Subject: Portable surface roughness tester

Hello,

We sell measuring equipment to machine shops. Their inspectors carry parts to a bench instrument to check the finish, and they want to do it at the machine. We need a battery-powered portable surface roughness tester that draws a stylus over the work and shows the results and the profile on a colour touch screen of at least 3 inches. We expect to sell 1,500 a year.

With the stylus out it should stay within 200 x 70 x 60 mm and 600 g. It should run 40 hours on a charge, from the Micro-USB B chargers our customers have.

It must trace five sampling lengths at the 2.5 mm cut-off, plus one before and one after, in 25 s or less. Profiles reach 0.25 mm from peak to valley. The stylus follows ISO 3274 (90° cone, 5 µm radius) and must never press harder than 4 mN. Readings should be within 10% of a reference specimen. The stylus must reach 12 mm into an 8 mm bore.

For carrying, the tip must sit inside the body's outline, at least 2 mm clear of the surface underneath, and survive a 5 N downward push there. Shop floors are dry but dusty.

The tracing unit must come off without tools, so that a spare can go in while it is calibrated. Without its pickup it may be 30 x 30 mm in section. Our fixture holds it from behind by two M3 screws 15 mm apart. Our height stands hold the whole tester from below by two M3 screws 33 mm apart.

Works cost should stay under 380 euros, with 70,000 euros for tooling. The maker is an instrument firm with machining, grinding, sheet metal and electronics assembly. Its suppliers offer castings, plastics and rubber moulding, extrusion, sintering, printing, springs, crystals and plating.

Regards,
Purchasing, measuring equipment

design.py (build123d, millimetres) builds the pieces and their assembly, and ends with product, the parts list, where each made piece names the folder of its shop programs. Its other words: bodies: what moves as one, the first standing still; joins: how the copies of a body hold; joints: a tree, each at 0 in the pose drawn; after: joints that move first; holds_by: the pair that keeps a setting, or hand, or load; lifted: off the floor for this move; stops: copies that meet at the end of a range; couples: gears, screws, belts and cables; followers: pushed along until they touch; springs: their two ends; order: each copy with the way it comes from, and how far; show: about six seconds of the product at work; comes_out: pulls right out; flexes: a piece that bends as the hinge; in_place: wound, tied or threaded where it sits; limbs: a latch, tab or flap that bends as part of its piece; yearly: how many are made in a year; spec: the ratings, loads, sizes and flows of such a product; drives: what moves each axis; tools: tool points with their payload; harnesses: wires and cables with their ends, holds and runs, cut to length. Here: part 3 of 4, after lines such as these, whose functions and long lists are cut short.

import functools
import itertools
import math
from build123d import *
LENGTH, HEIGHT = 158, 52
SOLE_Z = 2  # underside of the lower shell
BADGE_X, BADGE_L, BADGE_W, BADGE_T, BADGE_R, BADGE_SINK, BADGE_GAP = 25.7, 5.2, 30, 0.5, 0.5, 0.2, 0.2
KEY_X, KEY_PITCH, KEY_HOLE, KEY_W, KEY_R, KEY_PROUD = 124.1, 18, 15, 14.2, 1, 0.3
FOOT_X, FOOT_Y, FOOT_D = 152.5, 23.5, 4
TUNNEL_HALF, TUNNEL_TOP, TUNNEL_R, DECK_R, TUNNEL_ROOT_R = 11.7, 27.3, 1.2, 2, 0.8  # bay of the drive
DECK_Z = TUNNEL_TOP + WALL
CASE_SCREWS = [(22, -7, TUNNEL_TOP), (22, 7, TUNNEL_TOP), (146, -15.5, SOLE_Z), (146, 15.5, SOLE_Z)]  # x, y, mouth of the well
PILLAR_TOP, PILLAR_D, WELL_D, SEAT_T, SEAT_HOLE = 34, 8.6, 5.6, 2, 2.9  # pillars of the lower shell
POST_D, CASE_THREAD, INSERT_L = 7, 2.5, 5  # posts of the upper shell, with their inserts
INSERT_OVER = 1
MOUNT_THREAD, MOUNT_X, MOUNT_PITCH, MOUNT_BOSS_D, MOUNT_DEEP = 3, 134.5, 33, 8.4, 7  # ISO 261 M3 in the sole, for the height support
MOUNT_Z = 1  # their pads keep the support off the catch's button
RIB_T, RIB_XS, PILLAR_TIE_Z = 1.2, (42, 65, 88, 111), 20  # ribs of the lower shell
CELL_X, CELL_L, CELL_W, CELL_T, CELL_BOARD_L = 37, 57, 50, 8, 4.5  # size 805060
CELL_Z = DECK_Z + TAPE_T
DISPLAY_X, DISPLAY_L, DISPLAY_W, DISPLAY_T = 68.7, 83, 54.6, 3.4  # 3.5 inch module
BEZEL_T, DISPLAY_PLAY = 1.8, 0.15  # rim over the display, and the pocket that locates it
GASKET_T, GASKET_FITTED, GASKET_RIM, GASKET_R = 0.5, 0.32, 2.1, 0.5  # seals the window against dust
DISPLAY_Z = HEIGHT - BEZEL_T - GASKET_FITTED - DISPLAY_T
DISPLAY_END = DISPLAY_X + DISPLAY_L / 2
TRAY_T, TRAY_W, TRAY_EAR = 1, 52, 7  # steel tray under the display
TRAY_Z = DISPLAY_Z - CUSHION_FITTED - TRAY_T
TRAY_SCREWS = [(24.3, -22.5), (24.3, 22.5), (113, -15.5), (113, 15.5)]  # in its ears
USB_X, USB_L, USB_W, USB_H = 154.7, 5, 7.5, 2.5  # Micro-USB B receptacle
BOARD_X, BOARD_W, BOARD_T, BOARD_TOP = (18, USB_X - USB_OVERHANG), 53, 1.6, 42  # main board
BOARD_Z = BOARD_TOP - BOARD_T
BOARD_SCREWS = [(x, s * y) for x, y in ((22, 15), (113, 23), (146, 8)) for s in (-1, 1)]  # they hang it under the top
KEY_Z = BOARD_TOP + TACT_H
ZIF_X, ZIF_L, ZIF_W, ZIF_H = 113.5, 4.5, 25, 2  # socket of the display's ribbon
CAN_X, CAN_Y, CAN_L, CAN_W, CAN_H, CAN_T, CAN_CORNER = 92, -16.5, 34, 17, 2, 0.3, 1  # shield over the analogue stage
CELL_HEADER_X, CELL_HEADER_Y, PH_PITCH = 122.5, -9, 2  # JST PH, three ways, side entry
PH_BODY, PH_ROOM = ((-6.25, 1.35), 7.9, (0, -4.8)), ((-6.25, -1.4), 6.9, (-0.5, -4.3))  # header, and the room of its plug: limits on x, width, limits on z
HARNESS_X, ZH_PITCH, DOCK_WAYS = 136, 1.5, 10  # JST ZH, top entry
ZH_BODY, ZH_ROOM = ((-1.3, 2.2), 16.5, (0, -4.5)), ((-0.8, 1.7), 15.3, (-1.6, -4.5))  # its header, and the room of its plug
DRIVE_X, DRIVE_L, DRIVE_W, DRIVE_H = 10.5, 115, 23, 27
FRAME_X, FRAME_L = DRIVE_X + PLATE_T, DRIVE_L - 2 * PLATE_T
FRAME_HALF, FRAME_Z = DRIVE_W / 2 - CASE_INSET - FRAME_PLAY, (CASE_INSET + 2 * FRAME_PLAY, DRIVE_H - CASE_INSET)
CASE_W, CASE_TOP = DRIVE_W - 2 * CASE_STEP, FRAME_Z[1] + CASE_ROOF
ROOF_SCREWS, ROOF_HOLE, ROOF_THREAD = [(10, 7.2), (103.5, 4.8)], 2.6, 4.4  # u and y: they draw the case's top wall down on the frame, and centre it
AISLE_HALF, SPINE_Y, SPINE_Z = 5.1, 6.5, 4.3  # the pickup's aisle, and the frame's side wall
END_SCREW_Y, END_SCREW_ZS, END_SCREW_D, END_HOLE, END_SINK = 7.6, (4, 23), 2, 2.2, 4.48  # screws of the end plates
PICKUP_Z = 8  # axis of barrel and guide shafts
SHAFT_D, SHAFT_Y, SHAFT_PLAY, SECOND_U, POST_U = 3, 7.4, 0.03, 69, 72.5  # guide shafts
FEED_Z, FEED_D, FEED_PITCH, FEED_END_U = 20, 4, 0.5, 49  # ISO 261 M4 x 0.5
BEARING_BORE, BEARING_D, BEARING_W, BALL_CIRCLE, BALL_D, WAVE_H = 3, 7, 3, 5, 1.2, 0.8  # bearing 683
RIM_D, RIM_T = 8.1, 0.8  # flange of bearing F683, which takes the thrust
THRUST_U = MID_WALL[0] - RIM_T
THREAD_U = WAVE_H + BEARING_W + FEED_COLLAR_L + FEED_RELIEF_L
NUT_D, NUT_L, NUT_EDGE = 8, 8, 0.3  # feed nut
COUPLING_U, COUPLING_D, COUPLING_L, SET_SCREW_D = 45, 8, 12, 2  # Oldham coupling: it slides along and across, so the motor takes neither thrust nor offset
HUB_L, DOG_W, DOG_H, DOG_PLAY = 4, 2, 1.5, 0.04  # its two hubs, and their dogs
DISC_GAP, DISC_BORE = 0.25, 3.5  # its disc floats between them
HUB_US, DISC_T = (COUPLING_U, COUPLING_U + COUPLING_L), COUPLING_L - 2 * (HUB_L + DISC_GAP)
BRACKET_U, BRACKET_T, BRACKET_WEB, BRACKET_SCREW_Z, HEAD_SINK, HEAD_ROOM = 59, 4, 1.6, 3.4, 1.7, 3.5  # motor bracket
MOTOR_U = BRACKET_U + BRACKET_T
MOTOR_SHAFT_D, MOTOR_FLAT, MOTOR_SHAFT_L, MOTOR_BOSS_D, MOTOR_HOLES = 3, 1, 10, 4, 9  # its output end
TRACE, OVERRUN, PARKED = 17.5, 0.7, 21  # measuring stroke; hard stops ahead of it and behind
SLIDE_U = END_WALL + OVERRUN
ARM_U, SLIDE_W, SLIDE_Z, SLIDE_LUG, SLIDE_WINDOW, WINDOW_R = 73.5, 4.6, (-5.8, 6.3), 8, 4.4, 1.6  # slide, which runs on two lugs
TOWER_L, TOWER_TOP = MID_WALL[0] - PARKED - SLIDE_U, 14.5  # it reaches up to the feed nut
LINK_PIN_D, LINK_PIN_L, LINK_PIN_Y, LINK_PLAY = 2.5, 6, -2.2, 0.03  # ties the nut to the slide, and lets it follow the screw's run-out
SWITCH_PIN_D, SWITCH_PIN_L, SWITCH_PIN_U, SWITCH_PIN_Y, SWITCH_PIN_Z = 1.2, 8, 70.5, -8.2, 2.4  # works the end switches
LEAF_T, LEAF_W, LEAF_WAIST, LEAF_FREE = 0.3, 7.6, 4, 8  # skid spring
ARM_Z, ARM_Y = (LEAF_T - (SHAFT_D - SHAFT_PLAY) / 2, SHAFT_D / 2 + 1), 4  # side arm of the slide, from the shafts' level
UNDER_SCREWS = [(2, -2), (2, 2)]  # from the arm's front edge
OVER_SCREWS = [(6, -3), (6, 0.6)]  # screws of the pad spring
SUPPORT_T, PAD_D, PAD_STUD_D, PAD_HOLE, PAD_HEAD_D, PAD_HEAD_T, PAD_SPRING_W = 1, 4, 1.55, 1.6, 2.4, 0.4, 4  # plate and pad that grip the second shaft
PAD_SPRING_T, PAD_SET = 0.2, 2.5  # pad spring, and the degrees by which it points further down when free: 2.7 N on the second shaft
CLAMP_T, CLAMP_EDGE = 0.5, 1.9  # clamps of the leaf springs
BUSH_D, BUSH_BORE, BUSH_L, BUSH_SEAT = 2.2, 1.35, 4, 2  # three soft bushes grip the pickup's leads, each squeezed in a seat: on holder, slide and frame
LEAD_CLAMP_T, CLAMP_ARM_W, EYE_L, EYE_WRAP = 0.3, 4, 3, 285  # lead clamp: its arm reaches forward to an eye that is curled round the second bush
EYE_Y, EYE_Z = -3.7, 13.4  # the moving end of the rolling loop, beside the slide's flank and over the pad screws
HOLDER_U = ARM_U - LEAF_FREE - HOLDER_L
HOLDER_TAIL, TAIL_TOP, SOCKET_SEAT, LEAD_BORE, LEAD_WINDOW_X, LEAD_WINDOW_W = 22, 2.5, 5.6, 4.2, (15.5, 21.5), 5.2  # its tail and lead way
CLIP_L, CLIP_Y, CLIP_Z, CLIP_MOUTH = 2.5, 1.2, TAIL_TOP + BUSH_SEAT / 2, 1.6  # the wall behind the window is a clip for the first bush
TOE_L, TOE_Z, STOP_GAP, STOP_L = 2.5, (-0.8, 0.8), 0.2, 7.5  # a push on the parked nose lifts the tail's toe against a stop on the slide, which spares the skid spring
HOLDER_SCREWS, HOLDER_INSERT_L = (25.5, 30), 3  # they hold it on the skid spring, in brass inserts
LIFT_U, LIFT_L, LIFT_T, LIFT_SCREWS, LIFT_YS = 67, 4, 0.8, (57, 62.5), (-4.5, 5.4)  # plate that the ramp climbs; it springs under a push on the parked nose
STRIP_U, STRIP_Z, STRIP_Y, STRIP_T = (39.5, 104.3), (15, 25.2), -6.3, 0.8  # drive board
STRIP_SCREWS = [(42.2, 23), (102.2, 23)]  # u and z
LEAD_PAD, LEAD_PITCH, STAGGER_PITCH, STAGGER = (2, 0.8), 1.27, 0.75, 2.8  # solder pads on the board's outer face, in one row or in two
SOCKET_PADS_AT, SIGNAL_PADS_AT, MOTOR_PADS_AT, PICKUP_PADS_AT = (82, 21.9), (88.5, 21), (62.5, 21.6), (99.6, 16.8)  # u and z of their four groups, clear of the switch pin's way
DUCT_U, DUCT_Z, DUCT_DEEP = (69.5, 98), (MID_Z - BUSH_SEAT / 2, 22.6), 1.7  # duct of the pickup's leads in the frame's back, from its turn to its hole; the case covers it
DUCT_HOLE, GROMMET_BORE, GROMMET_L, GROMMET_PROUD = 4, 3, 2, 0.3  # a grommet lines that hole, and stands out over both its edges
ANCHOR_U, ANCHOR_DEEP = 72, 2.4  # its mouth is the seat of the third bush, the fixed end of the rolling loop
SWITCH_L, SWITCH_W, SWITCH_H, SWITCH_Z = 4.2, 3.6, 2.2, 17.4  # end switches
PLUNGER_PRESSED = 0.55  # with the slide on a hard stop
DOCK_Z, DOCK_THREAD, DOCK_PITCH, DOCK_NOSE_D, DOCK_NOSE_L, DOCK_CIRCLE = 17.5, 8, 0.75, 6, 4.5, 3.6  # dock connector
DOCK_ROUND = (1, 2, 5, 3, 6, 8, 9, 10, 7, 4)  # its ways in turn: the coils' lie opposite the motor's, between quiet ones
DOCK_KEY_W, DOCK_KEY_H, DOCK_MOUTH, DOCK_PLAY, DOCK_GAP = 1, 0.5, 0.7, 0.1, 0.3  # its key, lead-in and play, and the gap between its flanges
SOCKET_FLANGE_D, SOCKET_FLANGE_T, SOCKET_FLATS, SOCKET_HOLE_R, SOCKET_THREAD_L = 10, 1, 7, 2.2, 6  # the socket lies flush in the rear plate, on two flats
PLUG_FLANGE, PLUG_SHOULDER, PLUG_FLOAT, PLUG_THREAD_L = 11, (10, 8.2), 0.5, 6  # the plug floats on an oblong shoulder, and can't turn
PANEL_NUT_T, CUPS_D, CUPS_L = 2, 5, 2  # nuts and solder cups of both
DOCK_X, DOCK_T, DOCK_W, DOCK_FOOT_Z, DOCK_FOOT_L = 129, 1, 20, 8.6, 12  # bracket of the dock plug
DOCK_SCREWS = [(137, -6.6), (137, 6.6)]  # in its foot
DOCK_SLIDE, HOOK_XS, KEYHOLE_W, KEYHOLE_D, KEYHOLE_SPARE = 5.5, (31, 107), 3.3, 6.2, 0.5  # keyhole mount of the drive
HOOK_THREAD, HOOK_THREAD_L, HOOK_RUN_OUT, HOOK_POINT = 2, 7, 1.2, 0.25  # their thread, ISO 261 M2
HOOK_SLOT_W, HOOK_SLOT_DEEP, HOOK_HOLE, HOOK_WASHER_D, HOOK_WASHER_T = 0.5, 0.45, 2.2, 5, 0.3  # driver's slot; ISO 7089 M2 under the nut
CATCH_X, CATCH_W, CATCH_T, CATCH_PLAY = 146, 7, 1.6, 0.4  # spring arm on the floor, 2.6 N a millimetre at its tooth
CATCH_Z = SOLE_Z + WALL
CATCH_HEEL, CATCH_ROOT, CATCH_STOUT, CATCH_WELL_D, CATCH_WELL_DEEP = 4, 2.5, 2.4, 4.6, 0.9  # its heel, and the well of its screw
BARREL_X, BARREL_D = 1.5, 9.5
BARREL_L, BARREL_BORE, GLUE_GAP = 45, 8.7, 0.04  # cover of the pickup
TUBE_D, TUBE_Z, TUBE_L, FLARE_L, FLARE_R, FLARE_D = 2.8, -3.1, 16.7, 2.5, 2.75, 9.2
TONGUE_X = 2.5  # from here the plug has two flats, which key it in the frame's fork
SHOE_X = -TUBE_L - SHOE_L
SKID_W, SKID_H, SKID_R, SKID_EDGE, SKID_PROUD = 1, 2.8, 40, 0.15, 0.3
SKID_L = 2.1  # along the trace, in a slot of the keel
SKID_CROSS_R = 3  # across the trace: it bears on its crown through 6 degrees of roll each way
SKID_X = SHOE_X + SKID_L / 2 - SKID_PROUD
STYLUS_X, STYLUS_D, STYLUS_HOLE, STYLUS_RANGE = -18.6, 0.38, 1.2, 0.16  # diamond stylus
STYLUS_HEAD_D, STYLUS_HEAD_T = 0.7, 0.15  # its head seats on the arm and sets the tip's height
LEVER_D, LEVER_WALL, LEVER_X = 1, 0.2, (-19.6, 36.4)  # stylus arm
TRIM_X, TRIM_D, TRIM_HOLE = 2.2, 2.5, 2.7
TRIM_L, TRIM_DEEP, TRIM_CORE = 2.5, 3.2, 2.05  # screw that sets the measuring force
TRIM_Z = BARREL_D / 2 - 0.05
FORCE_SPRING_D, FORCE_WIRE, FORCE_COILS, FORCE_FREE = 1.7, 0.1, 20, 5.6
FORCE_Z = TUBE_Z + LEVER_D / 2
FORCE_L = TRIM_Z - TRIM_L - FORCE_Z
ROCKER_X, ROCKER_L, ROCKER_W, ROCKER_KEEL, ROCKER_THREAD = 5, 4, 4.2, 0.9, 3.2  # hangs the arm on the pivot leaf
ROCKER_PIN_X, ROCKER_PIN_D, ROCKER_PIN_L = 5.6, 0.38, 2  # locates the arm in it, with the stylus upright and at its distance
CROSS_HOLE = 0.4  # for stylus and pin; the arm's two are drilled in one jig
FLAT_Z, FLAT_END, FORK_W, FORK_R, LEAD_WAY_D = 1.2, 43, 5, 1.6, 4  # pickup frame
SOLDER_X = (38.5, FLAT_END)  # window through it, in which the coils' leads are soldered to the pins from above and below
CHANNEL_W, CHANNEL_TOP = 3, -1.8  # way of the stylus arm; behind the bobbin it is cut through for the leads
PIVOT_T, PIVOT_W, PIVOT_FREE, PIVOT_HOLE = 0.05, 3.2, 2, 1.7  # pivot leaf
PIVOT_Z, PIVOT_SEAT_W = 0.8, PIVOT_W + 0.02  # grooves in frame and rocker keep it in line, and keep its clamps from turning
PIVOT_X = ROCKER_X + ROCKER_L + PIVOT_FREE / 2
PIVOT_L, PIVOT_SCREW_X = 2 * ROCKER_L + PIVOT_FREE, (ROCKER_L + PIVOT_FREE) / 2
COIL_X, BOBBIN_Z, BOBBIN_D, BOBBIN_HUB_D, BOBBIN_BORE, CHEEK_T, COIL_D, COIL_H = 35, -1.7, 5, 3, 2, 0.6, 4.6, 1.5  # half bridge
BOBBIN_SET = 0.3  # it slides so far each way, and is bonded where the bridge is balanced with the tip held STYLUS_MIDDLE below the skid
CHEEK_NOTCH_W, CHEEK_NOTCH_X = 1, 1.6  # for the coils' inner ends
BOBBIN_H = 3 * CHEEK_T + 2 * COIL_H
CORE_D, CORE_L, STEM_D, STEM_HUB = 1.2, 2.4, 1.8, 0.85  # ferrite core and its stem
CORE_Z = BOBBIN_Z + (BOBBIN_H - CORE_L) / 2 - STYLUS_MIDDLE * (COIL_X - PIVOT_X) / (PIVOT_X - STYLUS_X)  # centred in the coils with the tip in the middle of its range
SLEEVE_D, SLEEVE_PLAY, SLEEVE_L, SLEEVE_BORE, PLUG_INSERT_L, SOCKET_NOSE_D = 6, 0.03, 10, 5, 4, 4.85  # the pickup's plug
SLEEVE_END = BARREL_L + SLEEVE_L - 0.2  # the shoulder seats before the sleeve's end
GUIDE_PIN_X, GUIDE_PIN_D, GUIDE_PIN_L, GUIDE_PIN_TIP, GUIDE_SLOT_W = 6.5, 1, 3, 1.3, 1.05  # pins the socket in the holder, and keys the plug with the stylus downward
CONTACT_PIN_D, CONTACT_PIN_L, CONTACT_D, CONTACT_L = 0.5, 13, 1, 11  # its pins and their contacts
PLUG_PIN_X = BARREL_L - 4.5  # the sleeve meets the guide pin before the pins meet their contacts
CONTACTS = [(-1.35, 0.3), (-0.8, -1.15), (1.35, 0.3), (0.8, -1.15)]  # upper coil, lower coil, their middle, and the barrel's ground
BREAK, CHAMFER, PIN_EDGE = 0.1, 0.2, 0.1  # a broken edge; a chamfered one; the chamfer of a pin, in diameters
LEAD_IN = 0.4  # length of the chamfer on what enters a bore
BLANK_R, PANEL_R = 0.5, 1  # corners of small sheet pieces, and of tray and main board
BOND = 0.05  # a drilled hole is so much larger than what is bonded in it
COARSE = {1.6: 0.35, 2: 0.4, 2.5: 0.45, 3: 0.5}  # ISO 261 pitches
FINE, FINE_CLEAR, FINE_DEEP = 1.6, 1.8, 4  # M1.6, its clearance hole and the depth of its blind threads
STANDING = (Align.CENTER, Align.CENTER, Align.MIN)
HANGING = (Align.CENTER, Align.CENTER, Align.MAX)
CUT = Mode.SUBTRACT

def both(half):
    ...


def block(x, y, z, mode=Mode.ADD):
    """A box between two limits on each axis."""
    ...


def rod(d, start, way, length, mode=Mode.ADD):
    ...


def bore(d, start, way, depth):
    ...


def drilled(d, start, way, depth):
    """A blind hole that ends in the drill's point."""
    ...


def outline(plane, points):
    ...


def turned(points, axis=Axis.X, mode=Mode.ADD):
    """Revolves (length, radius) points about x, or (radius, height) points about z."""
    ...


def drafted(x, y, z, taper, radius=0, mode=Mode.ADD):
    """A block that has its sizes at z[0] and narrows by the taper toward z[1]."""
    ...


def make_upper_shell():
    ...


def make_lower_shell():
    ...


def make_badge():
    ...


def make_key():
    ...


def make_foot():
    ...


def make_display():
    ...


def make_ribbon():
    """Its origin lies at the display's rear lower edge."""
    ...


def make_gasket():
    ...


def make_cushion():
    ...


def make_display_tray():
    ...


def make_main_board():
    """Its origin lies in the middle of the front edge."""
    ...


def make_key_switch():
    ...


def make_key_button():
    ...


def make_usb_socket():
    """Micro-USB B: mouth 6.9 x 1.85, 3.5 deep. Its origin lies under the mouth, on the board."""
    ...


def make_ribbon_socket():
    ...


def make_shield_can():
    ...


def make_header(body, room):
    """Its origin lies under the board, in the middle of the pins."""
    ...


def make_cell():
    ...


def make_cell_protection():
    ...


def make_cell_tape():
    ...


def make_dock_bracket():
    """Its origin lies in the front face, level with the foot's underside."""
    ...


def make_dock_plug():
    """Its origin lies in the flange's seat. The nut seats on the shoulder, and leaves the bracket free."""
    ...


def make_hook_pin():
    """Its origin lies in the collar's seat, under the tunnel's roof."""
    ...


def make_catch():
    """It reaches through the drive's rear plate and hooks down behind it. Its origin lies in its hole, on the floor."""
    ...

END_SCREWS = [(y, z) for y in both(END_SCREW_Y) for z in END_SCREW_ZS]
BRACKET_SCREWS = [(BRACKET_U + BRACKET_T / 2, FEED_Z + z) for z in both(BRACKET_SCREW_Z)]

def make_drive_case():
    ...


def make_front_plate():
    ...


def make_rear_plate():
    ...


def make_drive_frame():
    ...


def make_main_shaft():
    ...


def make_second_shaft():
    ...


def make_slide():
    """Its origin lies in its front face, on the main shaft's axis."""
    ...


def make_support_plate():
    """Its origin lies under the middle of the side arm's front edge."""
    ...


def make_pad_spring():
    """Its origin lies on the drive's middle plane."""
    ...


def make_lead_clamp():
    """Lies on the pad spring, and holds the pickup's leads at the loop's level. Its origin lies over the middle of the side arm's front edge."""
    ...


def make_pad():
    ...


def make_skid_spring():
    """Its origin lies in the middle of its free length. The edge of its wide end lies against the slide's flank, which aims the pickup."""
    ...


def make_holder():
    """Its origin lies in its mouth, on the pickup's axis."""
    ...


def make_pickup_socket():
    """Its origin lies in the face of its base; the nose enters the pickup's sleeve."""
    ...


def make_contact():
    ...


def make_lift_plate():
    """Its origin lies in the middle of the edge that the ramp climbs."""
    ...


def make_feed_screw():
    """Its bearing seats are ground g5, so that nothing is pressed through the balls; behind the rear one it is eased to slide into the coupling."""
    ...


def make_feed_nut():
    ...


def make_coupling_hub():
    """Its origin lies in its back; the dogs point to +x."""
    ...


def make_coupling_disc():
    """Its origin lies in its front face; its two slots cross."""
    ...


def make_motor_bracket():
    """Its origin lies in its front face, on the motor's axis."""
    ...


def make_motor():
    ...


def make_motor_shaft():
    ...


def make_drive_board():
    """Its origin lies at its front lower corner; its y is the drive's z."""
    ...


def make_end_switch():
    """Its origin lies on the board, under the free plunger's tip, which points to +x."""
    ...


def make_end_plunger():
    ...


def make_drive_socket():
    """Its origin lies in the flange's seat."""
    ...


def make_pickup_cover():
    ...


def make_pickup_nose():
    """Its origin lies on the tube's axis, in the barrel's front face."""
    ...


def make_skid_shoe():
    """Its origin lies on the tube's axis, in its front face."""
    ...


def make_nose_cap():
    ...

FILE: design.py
def make_skid():
    """A runner with a polished crown and a blended rim. Its origin is its lowest point."""
    with BuildPart() as skid:
        with BuildSketch():
            SlotOverall(SKID_L, SKID_W - GLUE_GAP)
        extrude(amount=SKID_H)
        with Locations((0, 0, SKID_R)):
            Torus(SKID_R - SKID_CROSS_R, SKID_CROSS_R, rotation=(90, 0, 0), mode=Mode.INTERSECT)
        fillet(skid.faces().filter_by(GeomType.TORUS).edges(), SKID_EDGE)
    return skid.part

def make_pickup_frame():
    r, sleeve, end = (BARREL_BORE - GLUE_GAP) / 2, (SLEEVE_D - SLEEVE_PLAY) / 2, SLEEVE_END
    with BuildPart() as frame:
        turned([(TONGUE_X, 0), (TONGUE_X, r - CHAMFER), (TONGUE_X + LEAD_IN, r), (BARREL_L - CHAMFER, r), (BARREL_L, r - CHAMFER), (BARREL_L, sleeve),
                (end - LEAD_IN, sleeve), (end, sleeve - CHAMFER), (end, 0)])
        bore(SLEEVE_BORE, (BARREL_L, 0, 0), (1, 0, 0), SLEEVE_L)
        drilled(LEAD_WAY_D, (end, 0, 0), (-1, 0, 0), end - PLUG_PIN_X)  # way for the pins
        block((0, FLAT_END), both(r), (FLAT_Z, r), CUT)
        block((0, COIL_X), both(CHANNEL_W / 2), (-r, CHANNEL_TOP), CUT)
        block((COIL_X, PLUG_PIN_X), both(CHANNEL_W / 2), both(r), CUT)  # way for the coils' leads
        for x in ((0, PIVOT_X + PIVOT_FREE / 2), SOLDER_X):
            drafted(x, both(FORK_W / 2), both(r), 0, FORK_R, CUT)
        with BuildSketch(Plane.XY.offset(PIVOT_Z)):  # seat of the pivot leaf
            with Locations((PIVOT_X, 0)):
                SlotCenterToCenter(PIVOT_L, PIVOT_SEAT_W)
        extrude(amount=r, mode=CUT)
        bore(FINE, (PIVOT_X + PIVOT_SCREW_X, 0, PIVOT_Z), (0, 0, -1), PIVOT_Z - CHANNEL_TOP)
        bore(BOBBIN_D, (COIL_X, 0, BOBBIN_Z - BOBBIN_SET), (0, 0, 1), BOBBIN_H)
        with BuildSketch():  # takes the holder's guide pin
            with Locations((BARREL_L + SLEEVE_L, 0)):
                SlotCenterToCenter(2 * (SLEEVE_L - GUIDE_PIN_X) + GUIDE_PIN_D, GUIDE_SLOT_W)
        extrude(amount=r, mode=CUT)
    return frame.part


def make_stylus_arm():
    with BuildPart() as arm:
        with BuildSketch(Plane.YZ.offset(LEVER_X[0])):
            Circle(LEVER_D / 2)
            Circle(LEVER_D / 2 - LEVER_WALL, mode=CUT)
        extrude(amount=LEVER_X[1] - LEVER_X[0])
        for x in (STYLUS_X, ROCKER_PIN_X):
            bore(CROSS_HOLE, (x, 0, LEVER_D), (0, 0, -1), 2 * LEVER_D)
    return arm.part


def make_stylus():
    """ISO 3274: a cone of 90 degrees with a tip radius of 5 microns."""
    r, top = STYLUS_D / 2, PICKUP_Z + TUBE_Z + LEVER_D / 2
    with BuildPart() as stylus:
        turned([(0, 0), (0.005, 0), (r, r), (r, top), (0, top)], Axis.Z)
        rod(STYLUS_HEAD_D, (0, 0, top), (0, 0, 1), STYLUS_HEAD_T)
    return stylus.part


def rocker_section():
    half, keel = ROCKER_W / 2, ROCKER_KEEL
    side = [(keel, -keel), (half, -TUBE_Z), (half, FLAT_Z - TUBE_Z)]  # it tapers to clear the cover
    return outline(Plane.YZ, side + [(-y, z) for y, z in reversed(side)])


def make_rocker():
    """Its origin lies on the stylus arm's axis, under its screw."""
    seat = PIVOT_Z - TUBE_Z
    with BuildPart() as rocker:
        extrude(rocker_section(), ROCKER_L / 2, both=True)
        block(both(ROCKER_L / 2), both(PIVOT_SEAT_W / 2), (seat, BARREL_D), CUT)
        bore(LEVER_D + BOND, (-ROCKER_L / 2, 0, 0), (1, 0, 0), ROCKER_L)
        bore(FINE - COARSE[FINE], (0, 0, 0), (0, 0, 1), seat)
        bore(FINE, (0, 0, seat), (0, 0, -1), ROCKER_THREAD)
        drilled(CROSS_HOLE, (ROCKER_PIN_X - ROCKER_X - ROCKER_L / 2, 0, -ROCKER_KEEL), (0, 0, 1), ROCKER_PIN_L)
    return rocker.part


def make_pivot_leaf():
    with BuildPart() as leaf:
        with BuildSketch():
            RectangleRounded(PIVOT_L, PIVOT_W, BLANK_R)
            with GridLocations(2 * PIVOT_SCREW_X, 1, 2, 1):
                Circle(PIVOT_HOLE / 2, mode=CUT)
        extrude(amount=PIVOT_T)
    return leaf.part


def make_pivot_clamp():
    with BuildPart() as clamp:
        with BuildSketch():
            RectangleRounded(ROCKER_L, PIVOT_W - BREAK, CHAMFER)
            Circle(PIVOT_HOLE / 2, mode=CUT)
        extrude(amount=CLAMP_T)
    return clamp.part


def make_core_stem():
    """Its origin lies on the stylus arm's axis."""
    r, top = STEM_D / 2, CORE_Z - TUBE_Z
    with BuildPart() as stem:
        turned([(0, -STEM_HUB), (r - CHAMFER, -STEM_HUB), (r, CHAMFER - STEM_HUB), (r, STEM_HUB), (CORE_D / 2, STEM_HUB), (CORE_D / 2, top), (0, top)], Axis.Z)
        bore(LEVER_D + BOND, (-r, 0, 0), (1, 0, 0), STEM_D)
    return stem.part


def make_core():
    with BuildPart() as core:
        Cylinder(CORE_D / 2, CORE_L, align=STANDING)
    return core.part


def make_bobbin():
    with BuildPart() as bobbin:
        Cylinder(BOBBIN_HUB_D / 2, BOBBIN_H, align=STANDING)
        with Locations(*[(0, 0, k * (CHEEK_T + COIL_H)) for k in range(3)]):
            Cylinder((BOBBIN_D - GLUE_GAP) / 2, CHEEK_T, align=STANDING)
        Hole(BOBBIN_BORE / 2)
        block((CHEEK_NOTCH_X, BOBBIN_D), both(CHEEK_NOTCH_W / 2), (0, BOBBIN_H), CUT)
    return bobbin.part


def make_ring(inside, outside, high):
    with BuildPart() as ring:
        with BuildSketch():
            Circle(outside / 2)
            Circle(inside / 2, mode=CUT)
        extrude(amount=high)
    return ring.part


def make_coil():
    return make_ring(BOBBIN_HUB_D, COIL_D, COIL_H)


def make_force_spring():
    return make_ring(FORCE_SPRING_D - 2 * FORCE_WIRE, FORCE_SPRING_D, FORCE_L)


def make_plug_insert():
    r = (SLEEVE_BORE - GLUE_GAP) / 2
    with BuildPart() as insert:
        turned([(0, 0), (0, r - CHAMFER), (LEAD_IN, r), (PLUG_INSERT_L, r), (PLUG_INSERT_L, 0)])
        for y, z in CONTACTS:
            bore(CONTACT_PIN_D + BOND, (0, y, z), (1, 0, 0), PLUG_INSERT_L)
    return insert.part


# Standard parts

def shank(d, length):
    """The plain thread of a screw, from z = 0 down, with its chamfer."""
    return [(d / 2, 0.12 * d - length), (0.38 * d, -length), (0, -length)]


def cross_recess(top, size):
    with BuildSketch(Plane.XY.offset(top)) as cross:
        Rectangle(size, size / 4)
        Rectangle(size / 4, size)
    extrude(cross.sketch, -0.45 * size, mode=CUT)


def hex_socket(top, flats, deep):
    with BuildSketch(Plane.XY.offset(top)) as socket:
        RegularPolygon(flats / 2, 6, major_radius=False)
    extrude(socket.sketch, -deep, mode=CUT)


def make_pan_screw(d, length, head_d, head_h, tapping=False):
    tip = [(d / 2, 0.8 * d - length), (0.1 * d, -length), (0, -length)] if tapping else shank(d, length)
    with BuildPart() as screw:
        turned([(0, head_h), (0.31 * head_d, head_h), (head_d / 2, 0.45 * head_h), (head_d / 2, 0), (d / 2, 0), *tip], Axis.Z)
        cross_recess(head_h, head_d / 2)
    return screw.part


def make_cap_screw(d, length, head_d, key):
    with BuildPart() as screw:
        turned([(0, d), (head_d / 2, d), (head_d / 2, 0), (d / 2, 0), *shank(d, length)], Axis.Z)
        hex_socket(d, key, 0.55 * d)
    return screw.part


def make_countersunk_screw(d, length, key):
    with BuildPart() as screw:
        turned([(0, 0), (1.12 * d, 0), (d / 2, -0.62 * d), *shank(d, length)], Axis.Z)
        hex_socket(0, key, 0.44 * d)
    return screw.part


def make_set_screw(d, length, key):
    with BuildPart() as screw:
        turned([(0, 0), (d / 2, 0), *shank(d, length)], Axis.Z)
        hex_socket(0, key, 0.39 * length)
    return screw.part


def make_hex_nut(d, flats, high):
    with BuildPart() as nut:
        with BuildSketch():
            RegularPolygon(flats / 2, 6, major_radius=False)
            Circle(d / 2, mode=CUT)
        extrude(amount=high)
    return nut.part


def make_lock_nut(d, flats, hexagon, high):
    with BuildPart() as nut:
        add(make_hex_nut(d, flats, hexagon))
        turned([(d / 2, hexagon), (0.475 * flats, hexagon), (0.4 * flats, high), (d / 2, high)], Axis.Z)  # crown with the nylon ring
    return nut.part


def make_pin(d, length):
    with BuildPart() as pin:
        Cylinder(d / 2, length, align=STANDING)
        chamfer(pin.edges().filter_by(GeomType.CIRCLE), PIN_EDGE * d)
    return pin.part


def make_insert(d, length):
    with BuildPart() as insert:
        Cylinder((d + INSERT_OVER) / 2, length, align=HANGING)
        Hole(d / 2)
    return insert.part


def make_inner_ring():
    with BuildPart() as ring:
        Cylinder(2.15, BEARING_W, align=STANDING)
        Hole(BEARING_BORE / 2)
        with Locations((0, 0, BEARING_W / 2)):
            Torus(BALL_CIRCLE / 2, BALL_D / 2 + 0.02, mode=CUT)  # raceway
    return ring.part


def make_outer_ring():
    with BuildPart() as ring:
        Cylinder(BEARING_D / 2, BEARING_W, align=STANDING)
        Hole(2.18)
        with Locations((0, 0, BEARING_W / 2)):
            Torus(BALL_CIRCLE / 2, BALL_D / 2)  # the row of balls
        for z, way in ((0, 1), (BEARING_W, -1)):  # the shields lie below the faces
            bore(5.8, (0, 0, z), (0, 0, way), 0.3)
    return ring.part


def make_flanged_ring():
    with BuildPart() as ring:
        add(make_outer_ring())
        add(make_ring(BEARING_D - 0.5, RIM_D, RIM_T))
    return ring.part


# Places

UP, DOWN, FRONT, REAR, NEAR, AWAY = (0, 0, 1), (0, 0, -1), (-1, 0, 0), (1, 0, 0), (0, -1, 0), (0, 1, 0)
KEY_YS = (-KEY_PITCH, 0, KEY_PITCH)
LEAF_U, LEAF_Z = ARM_U - LEAF_FREE / 2, PICKUP_Z + ARM_Z[0] - LEAF_T
PAD_U = ARM_U + OVER_SCREWS[0][0]
SWITCH_US = (SWITCH_PIN_U - SWITCH_PIN_D / 2 - OVERRUN + PLUNGER_PRESSED, SWITCH_PIN_U + SWITCH_PIN_D / 2 + PARKED - PLUNGER_PRESSED)
STRIP_FACE = STRIP_Y - STRIP_T
COIL_ZS = (BOBBIN_Z + CHEEK_T, BOBBIN_Z + 2 * CHEEK_T + COIL_H)


def solder_pads(middle, ways, pitch=LEAD_PITCH, stagger=0):
    """A group of pads across the drive board, from its top edge down: u and z of each way."""
    u, z = middle
    return {way: (u + (k % 2 - 0.5) * stagger, z + ((len(ways) - 1) / 2 - k) * pitch) for k, way in enumerate(ways)}


# Ways of the dock connector: net, colour and lasting amps. A way keeps its number and its colour from the main board to the part that it serves
WAYS = {1: ("MOTOR_A", "red", 0.16), 2: ("MOTOR_B", "blue", 0.16), 3: ("DRIVE_3V3", "orange", 0.01), 4: ("GND", "black", 0.01), 5: ("PULSES", "yellow", 0.001),
        6: ("END_FRONT", "violet", 0.001), 7: ("END_REAR", "grey", 0.001), 8: ("COIL_A", "brown", 0.01), 9: ("COIL_MID", "white", 0.001), 10: ("COIL_B", "green", 0.01)}
POWER_WAYS, SIGNAL_WAYS, MOTOR_WAYS, GROUND_WAY = (1, 2, 4, 3, 5, 6, 7), (8, 9, 10), (1, 2, 4, 3, 5), 4
PICKUP_WAYS = (10, 8, 9, 4)  # in the order of the contacts
SOCKET_PADS = solder_pads(SOCKET_PADS_AT, POWER_WAYS, STAGGER_PITCH, STAGGER)
SIGNAL_PADS, MOTOR_PADS = solder_pads(SIGNAL_PADS_AT, SIGNAL_WAYS), solder_pads(MOTOR_PADS_AT, MOTOR_WAYS)
PICKUP_PADS = {way: (PICKUP_PADS_AT[0] + (1.5 - k) * LEAD_PITCH, PICKUP_PADS_AT[1]) for k, way in enumerate((*SIGNAL_WAYS, GROUND_WAY))}  # along the board


def in_drive(u, y, z):
    return FRAME_X + u, y, z


def in_pickup(x, y=0, z=0):
    return BARREL_X + x, y, PICKUP_Z + z


def facing(point, way, across=None):
    """Puts a piece's origin at the point, with its z along the way."""
    return Plane(point, x_dir=across, z_dir=way).location


BUSHES = [in_drive(HOLDER_U + LEAD_WINDOW_X[1] + CLIP_L / 2, CLIP_Y, PICKUP_Z + CLIP_Z), in_drive(ARM_U - STOP_L + EYE_L / 2, EYE_Y, EYE_Z),
          in_drive(ANCHOR_U, FRAME_HALF - ANCHOR_DEEP + BUSH_SEAT / 2, DUCT_Z[0])]  # their middles

if __name__ == "__main__":
    key, key_switch, key_button, foot, hook_pin = make_key(), make_key_switch(), make_key_button(), make_foot(), make_hook_pin()
    coil, contact, end_switch, end_plunger = make_coil(), make_contact(), make_end_switch(), make_end_plunger()
    case_screw, insert = make_pan_screw(CASE_THREAD, 6, 5, 2.1), make_insert(CASE_THREAD, INSERT_L)
    mount_insert, holder_insert = make_insert(MOUNT_THREAD, INSERT_L), make_insert(FINE, HOLDER_INSERT_L)
    tray_screw, board_screw = make_pan_screw(2.2, 5.5, 4.2, 1.83, True), make_pan_screw(2.2, 6.5, 4.2, 1.83, True)
    short_screw, long_screw = make_pan_screw(FINE, 3, 3.2, 1.3), make_pan_screw(FINE, 4, 3.2, 1.3)
    bracket_screw, end_screw, set_screw = make_cap_screw(FINE, 5, 3, 1.5), make_countersunk_screw(END_SCREW_D, 6, 1.3), make_set_screw(SET_SCREW_D, 3, 0.9)
    hook_nut, pivot_clamp, plug_pin = make_lock_nut(HOOK_THREAD, 4, 1.6, 2.2), make_pivot_clamp(), make_pin(CONTACT_PIN_D, CONTACT_PIN_L)
    inner_ring, cell_tape, hook_washer = make_inner_ring(), make_cell_tape(), make_ring(HOOK_HOLE, HOOK_WASHER_D, HOOK_WASHER_T)
    roof_screw, coupling_hub, lead_bush = make_countersunk_screw(END_SCREW_D, 5, 1.3), make_coupling_hub(), make_ring(BUSH_BORE, BUSH_D, BUSH_L)
    hubs = [Plane(in_drive(u, 0, FEED_Z), x_dir=way, z_dir=side).location for u, way, side in zip(HUB_US, (REAR, FRONT), (UP, NEAR))]
    front_bearing, rear_bearing = (facing(in_drive(u, 0, FEED_Z), REAR) for u in (WAVE_H, THRUST_U))
    switches = [facing(in_drive(u, STRIP_FACE, SWITCH_Z), NEAR, way) for u, way in zip(SWITCH_US, (REAR, FRONT))]
    assembly = Compound(children=[
        Location() * make_lower_shell(),  # Lower shell-1
        Location() * make_upper_shell(),  # Upper shell-1
        Pos(BADGE_X, 0, HEIGHT - BADGE_SINK) * make_badge(),  # Badge-1
        *[Pos(FOOT_X, y, SOLE_Z) * foot for y in both(FOOT_Y)],  # Foot
        *[facing((x, y, PILLAR_TOP), DOWN) * insert for x, y, _ in CASE_SCREWS],  # Insert
        *[facing((MOUNT_X, y, MOUNT_Z), DOWN) * mount_insert for y in both(MOUNT_PITCH / 2)],  # Mount insert
        *[facing((x, y, PILLAR_TOP - SEAT_T), DOWN) * case_screw for x, y, _ in CASE_SCREWS],  # Case screw
        Pos(DISPLAY_X, 0, HEIGHT - BEZEL_T - GASKET_T) * make_gasket(),  # Display gasket-1
        Pos(DISPLAY_X, 0, DISPLAY_Z) * make_display(),  # Display-1
        Pos(DISPLAY_END, 0, DISPLAY_Z) * make_ribbon(),  # Display ribbon-1
        Pos(DISPLAY_X, 0, TRAY_Z + TRAY_T) * make_cushion(),  # Display cushion-1
        Pos(DISPLAY_X, 0, TRAY_Z) * make_display_tray(),  # Display tray-1
        *[facing((x, y, TRAY_Z), DOWN) * tray_screw for x, y in TRAY_SCREWS],  # Tray screw
        *[Pos(KEY_X, y, KEY_Z) * key for y in KEY_YS],  # Key
        Pos(BOARD_X[0], 0, BOARD_Z) * make_main_board(),  # Main board-1
        *[facing((KEY_X, y, BOARD_TOP), UP, AWAY) * key_switch for y in KEY_YS],  # Key switch
        *[Pos(KEY_X, y, BOARD_TOP) * key_button for y in KEY_YS],  # Key switch button
        Pos(USB_X, 0, BOARD_TOP) * make_usb_socket(),  # USB socket-1
        Pos(ZIF_X, 0, BOARD_TOP) * make_ribbon_socket(),  # Ribbon socket-1
        Pos(CAN_X, CAN_Y, BOARD_TOP) * make_shield_can(),  # Shield can-1
        Pos(CELL_HEADER_X, CELL_HEADER_Y, BOARD_Z) * make_header(PH_BODY, PH_ROOM),  # Cell header-1
        Pos(HARNESS_X, 0, BOARD_Z) * make_header(ZH_BODY, ZH_ROOM),  # Harness header-1
        *[facing((x, y, BOARD_Z), DOWN) * board_screw for x, y in BOARD_SCREWS],  # Board screw
        *[Pos((front + rear) / 2, 0, DECK_Z) * cell_tape for front, rear in zip(RIB_XS, RIB_XS[1:3])],  # Cell tape
        Pos(CELL_X, 0, CELL_Z) * make_cell(),  # Cell-1
        Pos(CELL_X, 0, CELL_Z) * make_cell_protection(),  # Cell protection-1
        Pos(DOCK_X, 0, DOCK_FOOT_Z) * make_dock_bracket(),  # Dock bracket-1
        Pos(DOCK_X, 0, DOCK_Z) * make_dock_plug(),  # Dock plug-1
        facing((DOCK_X + DOCK_T + DOCK_PLAY, 0, DOCK_Z), REAR, AWAY) * make_hex_nut(DOCK_THREAD, PLUG_FLANGE, PANEL_NUT_T),  # Dock nut-1
        *[Pos(x, y, DOCK_FOOT_Z + DOCK_T) * tray_screw for x, y in DOCK_SCREWS],  # Dock screw
        *[Pos(x, 0, TUNNEL_TOP) * hook_pin for x in HOOK_XS],  # Hook pin
        Pos(CATCH_X, 0, CATCH_Z) * make_catch(),  # Catch-1
        facing((CATCH_X, 0, SOLE_Z + CATCH_WELL_DEEP), DOWN) * make_pan_screw(HOOK_THREAD, 8, 4, 1.6),  # Catch screw-1
        Pos(CATCH_X, 0, CATCH_Z + CATCH_STOUT) * hook_washer,  # Catch washer-1
        Pos(CATCH_X, 0, CATCH_Z + CATCH_STOUT + HOOK_WASHER_T) * hook_nut,  # Catch nut-1
        *[Pos(x, 0, DECK_Z) * hook_washer for x in HOOK_XS],  # Hook washer
        *[Pos(x, 0, DECK_Z + HOOK_WASHER_T) * hook_nut for x in HOOK_XS],  # Hook nut
        Pos(FRAME_X, 0, 0) * make_drive_frame(),  # Drive frame-1
        Pos(FRAME_X, 0, 0) * make_drive_case(),  # Drive case-1
        *[Pos(in_drive(u, y, CASE_TOP)) * roof_screw for u, y in ROOF_SCREWS],  # Drive case screw
        Pos(DRIVE_X, 0, 0) * make_front_plate(),  # Front plate-1
        Location((DRIVE_X + DRIVE_L, 0, 0), (0, 0, 180)) * make_rear_plate(),  # Rear plate-1
        *[facing((x, y, z), way) * end_screw for x, way in ((DRIVE_X, FRONT), (DRIVE_X + DRIVE_L, REAR)) for y, z in END_SCREWS],  # End screw
        Pos(DRIVE_X + DRIVE_L - SOCKET_FLANGE_T, 0, DOCK_Z) * make_drive_socket(),  # Drive socket-1
        facing(in_drive(FRAME_L, 0, DOCK_Z), FRONT, AWAY) * make_hex_nut(DOCK_THREAD, SOCKET_FLANGE_D, PANEL_NUT_T),  # Socket nut-1
        facing(in_drive(0.1, -SHAFT_Y, PICKUP_Z), REAR) * make_main_shaft(),  # Main shaft-1
        facing(in_drive(SECOND_U, SHAFT_Y, PICKUP_Z), REAR) * make_second_shaft(),  # Second shaft-1
        front_bearing * make_outer_ring(),  # Bearing outer ring-1
        front_bearing * inner_ring,  # Bearing inner ring-1
        rear_bearing * make_flanged_ring(),  # Flanged bearing outer ring-1
        rear_bearing * inner_ring,  # Flanged bearing inner ring-1
        facing(in_drive(0, 0, FEED_Z), REAR) * make_ring(5.4, BEARING_D - 0.2, WAVE_H),  # Wave washer-1
        Pos(in_drive(0, 0, FEED_Z)) * make_feed_screw(),  # Feed screw-1
        *[place * coupling_hub for place in hubs],  # Coupling hub
        Pos(in_drive(COUPLING_U + HUB_L + DISC_GAP, 0, FEED_Z)) * make_coupling_disc(),  # Coupling disc-1
        *[place * Pos(HUB_L / 2, 0, COUPLING_D / 2) * set_screw for place in hubs],  # Set screw
        Pos(in_drive(BRACKET_U, 0, FEED_Z)) * make_motor_bracket(),  # Motor bracket-1
        facing(in_drive(MOTOR_U, 0, FEED_Z), FRONT, NEAR) * make_motor(),  # Gear motor-1
        facing(in_drive(MOTOR_U, 0, FEED_Z), FRONT, DOWN) * make_motor_shaft(),  # Gear motor shaft-1
        *[facing(in_drive(MOTOR_U - BRACKET_WEB, y, FEED_Z), FRONT) * short_screw for y in both(MOTOR_HOLES / 2)],  # Motor screw
        *[facing(in_drive(u, FRAME_HALF - HEAD_SINK, z), AWAY) * bracket_screw for u, z in BRACKET_SCREWS],  # Bracket screw
        Pos(in_drive(LIFT_U, 0, SPINE_Z - LIFT_T)) * make_lift_plate(),  # Lift plate-1
        *[facing(in_drive(u, SHAFT_Y, SPINE_Z - LIFT_T), DOWN) * long_screw for u in LIFT_SCREWS],  # Lift plate screw
        facing(in_drive(STRIP_U[0], STRIP_Y, STRIP_Z[0]), NEAR, REAR) * make_drive_board(),  # Drive board-1
        *[place * end_switch for place in switches],  # End switch
        *[place * end_plunger for place in switches],  # End switch plunger
        *[facing(in_drive(u, STRIP_FACE, z), NEAR) * long_screw for u, z in STRIP_SCREWS],  # Drive board screw
        Pos(in_drive(SLIDE_U, -SHAFT_Y, PICKUP_Z)) * make_slide(),  # Slide-1

        Pos(in_drive(SLIDE_U + TOWER_L / 2, 0, FEED_Z)) * make_feed_nut(),  # Feed nut-1
        facing(in_drive(SLIDE_U + TOWER_L / 2, LINK_PIN_Y, FEED_Z), NEAR) * make_pin(LINK_PIN_D, LINK_PIN_L),  # Link pin-1
        Pos(in_drive(SWITCH_PIN_U, SWITCH_PIN_Y, PICKUP_Z + SWITCH_PIN_Z)) * make_pin(SWITCH_PIN_D, SWITCH_PIN_L),  # Switch pin-1
        Pos(in_drive(LEAF_U, 0, LEAF_Z)) * make_skid_spring(),  # Skid spring-1
        Pos(in_drive(ARM_U, 0, LEAF_Z - SUPPORT_T)) * make_support_plate(),  # Support plate-1
        *[facing(in_drive(ARM_U + x, y, LEAF_Z - SUPPORT_T), DOWN) * long_screw for x, y in UNDER_SCREWS],  # Support screw
        Pos(in_drive(PAD_U, 0, PICKUP_Z + ARM_Z[1])) * make_pad_spring(),  # Pad spring-1
        Pos(in_drive(PAD_U, SHAFT_Y, PICKUP_Z + (SHAFT_D - SHAFT_PLAY) / 2)) * make_pad(),  # Pad-1
        Pos(in_drive(ARM_U, 0, PICKUP_Z + ARM_Z[1] + PAD_SPRING_T)) * make_lead_clamp(),  # Lead clamp-1
        *[Pos(in_drive(ARM_U + x, y, PICKUP_Z + ARM_Z[1] + PAD_SPRING_T + LEAD_CLAMP_T)) * short_screw for x, y in OVER_SCREWS],  # Pad screw
        *[facing((x - BUSH_L / 2, y, z), REAR) * lead_bush for x, y, z in BUSHES],  # Lead bush
        facing(in_drive(DUCT_U[1], SPINE_Y - GROMMET_PROUD, DUCT_Z[1]), AWAY) * make_ring(GROMMET_BORE, DUCT_HOLE, GROMMET_L),  # Lead grommet-1
        Pos(in_drive(HOLDER_U, 0, PICKUP_Z)) * make_holder(),  # Holder-1
        Pos(in_drive(HOLDER_U + GUIDE_PIN_X, 0, PICKUP_Z + GUIDE_PIN_TIP)) * make_pin(GUIDE_PIN_D, GUIDE_PIN_L),  # Guide pin-1
        *[facing(in_drive(HOLDER_U + x, 0, LEAF_Z + LEAF_T), DOWN) * holder_insert for x in HOLDER_SCREWS],  # Holder insert
        *[facing(in_drive(HOLDER_U + x, 0, LEAF_Z), DOWN) * long_screw for x in HOLDER_SCREWS],  # Holder screw
        Pos(in_pickup(BARREL_L + SLEEVE_L)) * make_pickup_socket(),  # Pickup socket-1
        *[facing(in_pickup(BARREL_L + SLEEVE_L / 2, y, z), REAR) * contact for y, z in CONTACTS],  # Socket contact
        Pos(in_pickup(0)) * make_pickup_frame(),  # Pickup frame-1
        Pos(in_pickup(0)) * make_pickup_cover(),  # Pickup cover-1
        Pos(in_pickup(0, 0, TUBE_Z)) * make_pickup_nose(),  # Pickup nose-1
        Pos(in_pickup(SHOE_X, 0, TUBE_Z)) * make_skid_shoe(),  # Skid shoe-1
        Pos(in_pickup(SHOE_X, 0, TUBE_Z)) * make_nose_cap(),  # Nose cap-1
        Pos(in_pickup(SKID_X, 0, -PICKUP_Z)) * make_skid(),  # Skid-1
        Pos(in_pickup(0, 0, TUBE_Z)) * make_stylus_arm(),  # Stylus arm-1
        Pos(in_pickup(STYLUS_X, 0, -PICKUP_Z)) * make_stylus(),  # Stylus-1
        Pos(in_pickup(PIVOT_X - PIVOT_SCREW_X, 0, TUBE_Z)) * make_rocker(),  # Rocker-1
        Pos(in_pickup(ROCKER_PIN_X, 0, TUBE_Z - ROCKER_KEEL)) * make_pin(ROCKER_PIN_D, ROCKER_PIN_L),  # Rocker pin-1
        Pos(in_pickup(PIVOT_X, 0, PIVOT_Z)) * make_pivot_leaf(),  # Pivot leaf-1
        *[Pos(in_pickup(PIVOT_X + x, 0, PIVOT_Z + PIVOT_T)) * pivot_clamp for x in both(PIVOT_SCREW_X)],  # Pivot clamp
        *[Pos(in_pickup(PIVOT_X + x, 0, PIVOT_Z + PIVOT_T + CLAMP_T)) * short_screw for x in both(PIVOT_SCREW_X)],  # Pivot screw
        Pos(in_pickup(COIL_X, 0, TUBE_Z)) * make_core_stem(),  # Core stem-1
        Pos(in_pickup(COIL_X, 0, CORE_Z)) * make_core(),  # Core-1
        Pos(in_pickup(COIL_X, 0, BOBBIN_Z)) * make_bobbin(),  # Bobbin-1
        *[Pos(in_pickup(COIL_X, 0, z)) * coil for z in COIL_ZS],  # Coil
        Pos(in_pickup(TRIM_X, 0, FORCE_Z)) * make_force_spring(),  # Force spring-1
        Pos(in_pickup(TRIM_X, 0, TRIM_Z)) * make_set_screw(TRIM_D, TRIM_L, 1.3),  # Trim screw-1
        Pos(in_pickup(BARREL_L)) * make_plug_insert(),  # Plug insert-1
        *[facing(in_pickup(PLUG_PIN_X, y, z), REAR) * plug_pin for y, z in CONTACTS],  # Plug pin
    ])


# The product

def thread(d, pitch, start, end, male=False):
    return {"male": male, "d": d, "pitch": pitch, "from": start, "to": end}


def copies(name, count, first=1):
    return [f"{name}-{k}" for k in range(first, first + count)]


def put(names, way, travel):
    return {"put": [names] if isinstance(names, str) else names, "from": way, "travel": travel}


def dock_contact(way):
    """Where a way lies in the dock connector: y and z."""
    turn = math.tau * DOCK_ROUND.index(way) / DOCK_WAYS
    return DOCK_CIRCLE / 2 * math.cos(turn), DOCK_Z + DOCK_CIRCLE / 2 * math.sin(turn)


def swing(rise, lever):
    return round(math.degrees(math.atan(rise / lever)), 2)


BLACK, STAINLESS, ALLOY = "#29292a plastic", "stainless steel 303", "aluminium 6061-T6"
MADE = {
    "Upper shell": ("PC-ABS", BLACK), "Lower shell": ("PC-ABS", BLACK), "Badge": ("PC", "black plastic"), "Key": ("silicone", "#5e2a4e rubber"),
    "Display gasket": ("foam", "black foam"), "Display cushion": ("foam", "black foam"), "Cell tape": ("foam", "white foam"),
    "Display tray": ("galvanised steel DX51D", "zinc steel"), "Dock bracket": ("galvanised steel DX51D", "zinc steel"),
    "Main board": ("FR4", "green plastic"), "Drive board": ("FR4", "green plastic"), "Shield can": ("nickel silver", "nickel"),
    "Hook pin": (STAINLESS, "stainless steel", {"threads": [thread(HOOK_THREAD, COARSE[HOOK_THREAD], (0, 0, HOOK_RUN_OUT), (0, 0, HOOK_THREAD_L), True)]}),
    "Catch": ("acetal (POM)", "black plastic", {"flexible": True}),
    "Drive frame": (ALLOY, "aluminium"), "Drive case": ("aluminium 6063-T6", "black anodised aluminium"),
    "Front plate": (ALLOY, "anodised aluminium"), "Rear plate": (ALLOY, "anodised aluminium"), "Motor bracket": (ALLOY, "aluminium"),
    "Main shaft": ("stainless steel 420", "stainless steel"), "Second shaft": ("stainless steel 420", "stainless steel"),
    "Feed screw": (STAINLESS, "stainless steel", {"threads": [thread(FEED_D, FEED_PITCH, (THREAD_U, 0, 0), (THRUST_U, 0, 0), True)]}),
    "Feed nut": ("brass C360", "brass", {"threads": [thread(FEED_D, FEED_PITCH, (-NUT_L / 2, 0, 0), (NUT_L / 2, 0, 0))]}),
    "Coupling hub": ("aluminium 7075-T6", "aluminium"), "Coupling disc": ("acetal (POM)", "black plastic"), "Slide": ("brass C360", "brass"),
    "Lift plate": ("stainless spring steel 301", "stainless steel"), "Support plate": ("stainless steel 304", "stainless steel"),
    "Lead clamp": ("stainless steel 304", "stainless steel"), "Pivot clamp": ("stainless steel 304", "stainless steel"),
    "Skid spring": ("stainless spring steel 301", "stainless steel", {"flexible": True}), "Pad spring": ("stainless spring steel 301", "stainless steel", {"flexible": True}),
    "Pad": ("acetal (POM)", "white plastic", {"set": True}), "Holder": ("acetal (POM)", "black plastic"), "Pickup socket": ("PEEK", "beige plastic"),
    "Pickup frame": (STAINLESS, "stainless steel"), "Pickup cover": ("stainless steel 304", "stainless steel"), "Pickup nose": (STAINLESS, "stainless steel"),
    "Skid shoe": (STAINLESS, "stainless steel"), "Nose cap": (STAINLESS, "stainless steel"),
    "Skid": ("crystal sapphire", "#a04a78 ruby"),  # synthetic ruby, the same crystal with a little chromium
    "Stylus arm": (ALLOY, "aluminium"), "Rocker": (ALLOY, "aluminium"), "Core stem": (ALLOY, "aluminium"), "Core": ("ceramic ferrite MnZn", "dark grey ferrite"),
    "Pivot leaf": ("beryllium copper", "copper", {"flexible": True}), "Force spring": ("stainless steel 304", "stainless steel"),
    "Bobbin": ("PEEK", "beige plastic"), "Plug insert": ("PEEK", "beige plastic"), "Coil": ("copper winding", "copper"),
}
STANDARD = {  # every thread in drive and pickup but the feed screw's, and the dock nut, is locked with lacquer
    "Foot": "FOOT 4x2", "Insert": "INSERT M2.5x5", "Case screw": "ISO7045 M2.5x6", "Tray screw": "TAPPING 2.2x5.5", "Board screw": "TAPPING 2.2x6.5",
    "Dock screw": "TAPPING 2.2x5.5", "Hook nut": "ISO10511 M2", "Hook washer": "ISO7089 M2", "Mount insert": "INSERT M3x5", "Holder insert": "INSERT M1.6x3",
    "Catch screw": "ISO7045 M2x8", "Catch nut": "ISO10511 M2", "Catch washer": "ISO7089 M2",
    "End screw": "ISO10642 M2x6", "Drive case screw": "ISO10642 M2x5", "Set screw": "ISO4026 M2x3", "Bracket screw": "ISO4762 M1.6x5",
    "Bearing outer ring": "BEARING 683", "Bearing inner ring": "BEARING 683", "Link pin": "ISO2338 2.5x6", "Switch pin": "ISO2338 1.2x8", "Guide pin": "ISO2338 1x3",
    **dict.fromkeys(("Motor screw", "Pivot screw", "Pad screw"), "ISO7045 M1.6x3"),
    **dict.fromkeys(("Lift plate screw", "Drive board screw", "Support screw", "Holder screw"), "ISO7045 M1.6x4"),
}
DISPLAY = "colour TFT display 3.5 inch, 480 x 320, with touch panel, 3.3 V 0.15 W"
CELL = "lithium polymer pouch cell 805060, 3.7 V, 3000 mAh, leads, with protection and thermistor"
TACT = "tactile switch 6 x 6 x 5, surface mount, 1.6 N"
MOTOR = "micro metal gear motor N20, 6 V, 200 rpm, encoder"
FLANGED = "flanged miniature ball bearing F683ZZ, 3 x 7 x 3, flange 8.1 x 0.8"
DETECTOR = "detector switch 4.2 x 3.6 x 2.2, surface mount, side plunger, 5 V 1 mA, 0.35 N"
UNITS = {
    "Display": (DISPLAY, "glass", "#dfe8f0 plastic", 46), "Display ribbon": (DISPLAY, "polyimide film", "orange plastic", 0.1, {"flexible": True}),
    "Cell": (CELL, "foil pouch, lithium polymer", "silver foil", 48), "Cell protection": (CELL, "circuit board under polyimide tape", "yellow tape", 1.25),
    "Key switch": (TACT, "pa6", "black plastic", 0.25), "Key switch button": (TACT, "pom", "grey plastic", 0.034),
    "USB socket": ("Micro-USB B receptacle for boards, 5 V 1.8 A", "stainless steel", "stainless steel", 0.25),
    "Ribbon socket": ("ZIF ribbon connector, 40 ways at 0.5 mm", "lcp", "white plastic", 0.4),
    "Cell header": ("board connector JST S3B-PH-K, 3 ways at 2 mm, 2 A", "pa6", "white plastic", 0.25),
    "Harness header": ("board connector JST B10B-ZR, 10 ways at 1.5 mm, 1 A", "pa6", "white plastic", 0.25),
    "Lead bush": ("silicone rubber sleeving, bore 1, wall 0.5, cut 4 long", "silicone", "white rubber", 0.012),  # as stretched over the leads
    "Lead grommet": ("silicone rubber sleeving, bore 3, wall 0.5, cut 2 long", "silicone", "white rubber", 0.013),
    "Dock plug": ("miniature circular docking plug, keyed, float mount, 10 contacts, 30 V 1 A, M8x0.75", "brass", "nickel", 4.5,
                  {"threads": [thread(DOCK_THREAD, DOCK_PITCH, (DOCK_T + DOCK_PLAY, 0, 0), (PLUG_THREAD_L, 0, 0), True)]}),
    "Drive socket": ("miniature circular panel socket, keyed, with two flats, 10 contacts, 30 V 1 A, M8x0.75", "brass", "nickel", 1.7,
                     {"threads": [thread(DOCK_THREAD, DOCK_PITCH, (0, 0, 0), (-SOCKET_THREAD_L, 0, 0), True)]}),
    **{name: (f"thin panel nut M8x0.75, hexagon {flats}, 2 thick, brass", "brass", "nickel", grams, {"threads": [thread(DOCK_THREAD, DOCK_PITCH, (0, 0, 0), (0, 0, PANEL_NUT_T))]})
       for name, flats, grams in (("Dock nut", PLUG_FLANGE, 0.9), ("Socket nut", SOCKET_FLANGE_D, 0.6))},
    "Gear motor": (MOTOR, "steel", "zinc steel", 10.5, {"threads": [thread(FINE, 0.35, (x, 0, 0), (x, 0, -1.5)) for x in both(MOTOR_HOLES / 2)]}),
    "Gear motor shaft": (MOTOR, "steel", "steel", 1.5),
    "End switch": (DETECTOR, "pa6", "black plastic", 0.05), "End switch plunger": (DETECTOR, "pom", "white plastic", 0.005),
    "Flanged bearing outer ring": (FLANGED, "steel", "steel", 0.45), "Flanged bearing inner ring": (FLANGED, "steel", "steel", 0.15),
    "Wave washer": ("wave spring washer for bearing 683, 6.8 x 5.4 x 0.13, three turns of 3.5 waves crest to crest, 8 N at 0.8 high",
                    "spring steel", "blackened steel", 0.04),
    "Socket contact": ("gilded spring receptacle 1 x 11 for a 0.5 pin", "brass", "gold", 0.065),
    "Plug pin": ("gilded contact pin 0.5 x 13", "brass", "gold", 0.022),
    "Stylus": ("diamond stylus, 90 degree cone, tip radius 5 um, steel shank 0.38 with head", "steel", "steel", 0.005),
    "Rocker pin": ("ground miniature pin 0.38 x 2, stainless", "stainless steel", "stainless steel", 0.002),
}

MOUTH_LEVER = FRAME_X + LEAF_U - DRIVE_X
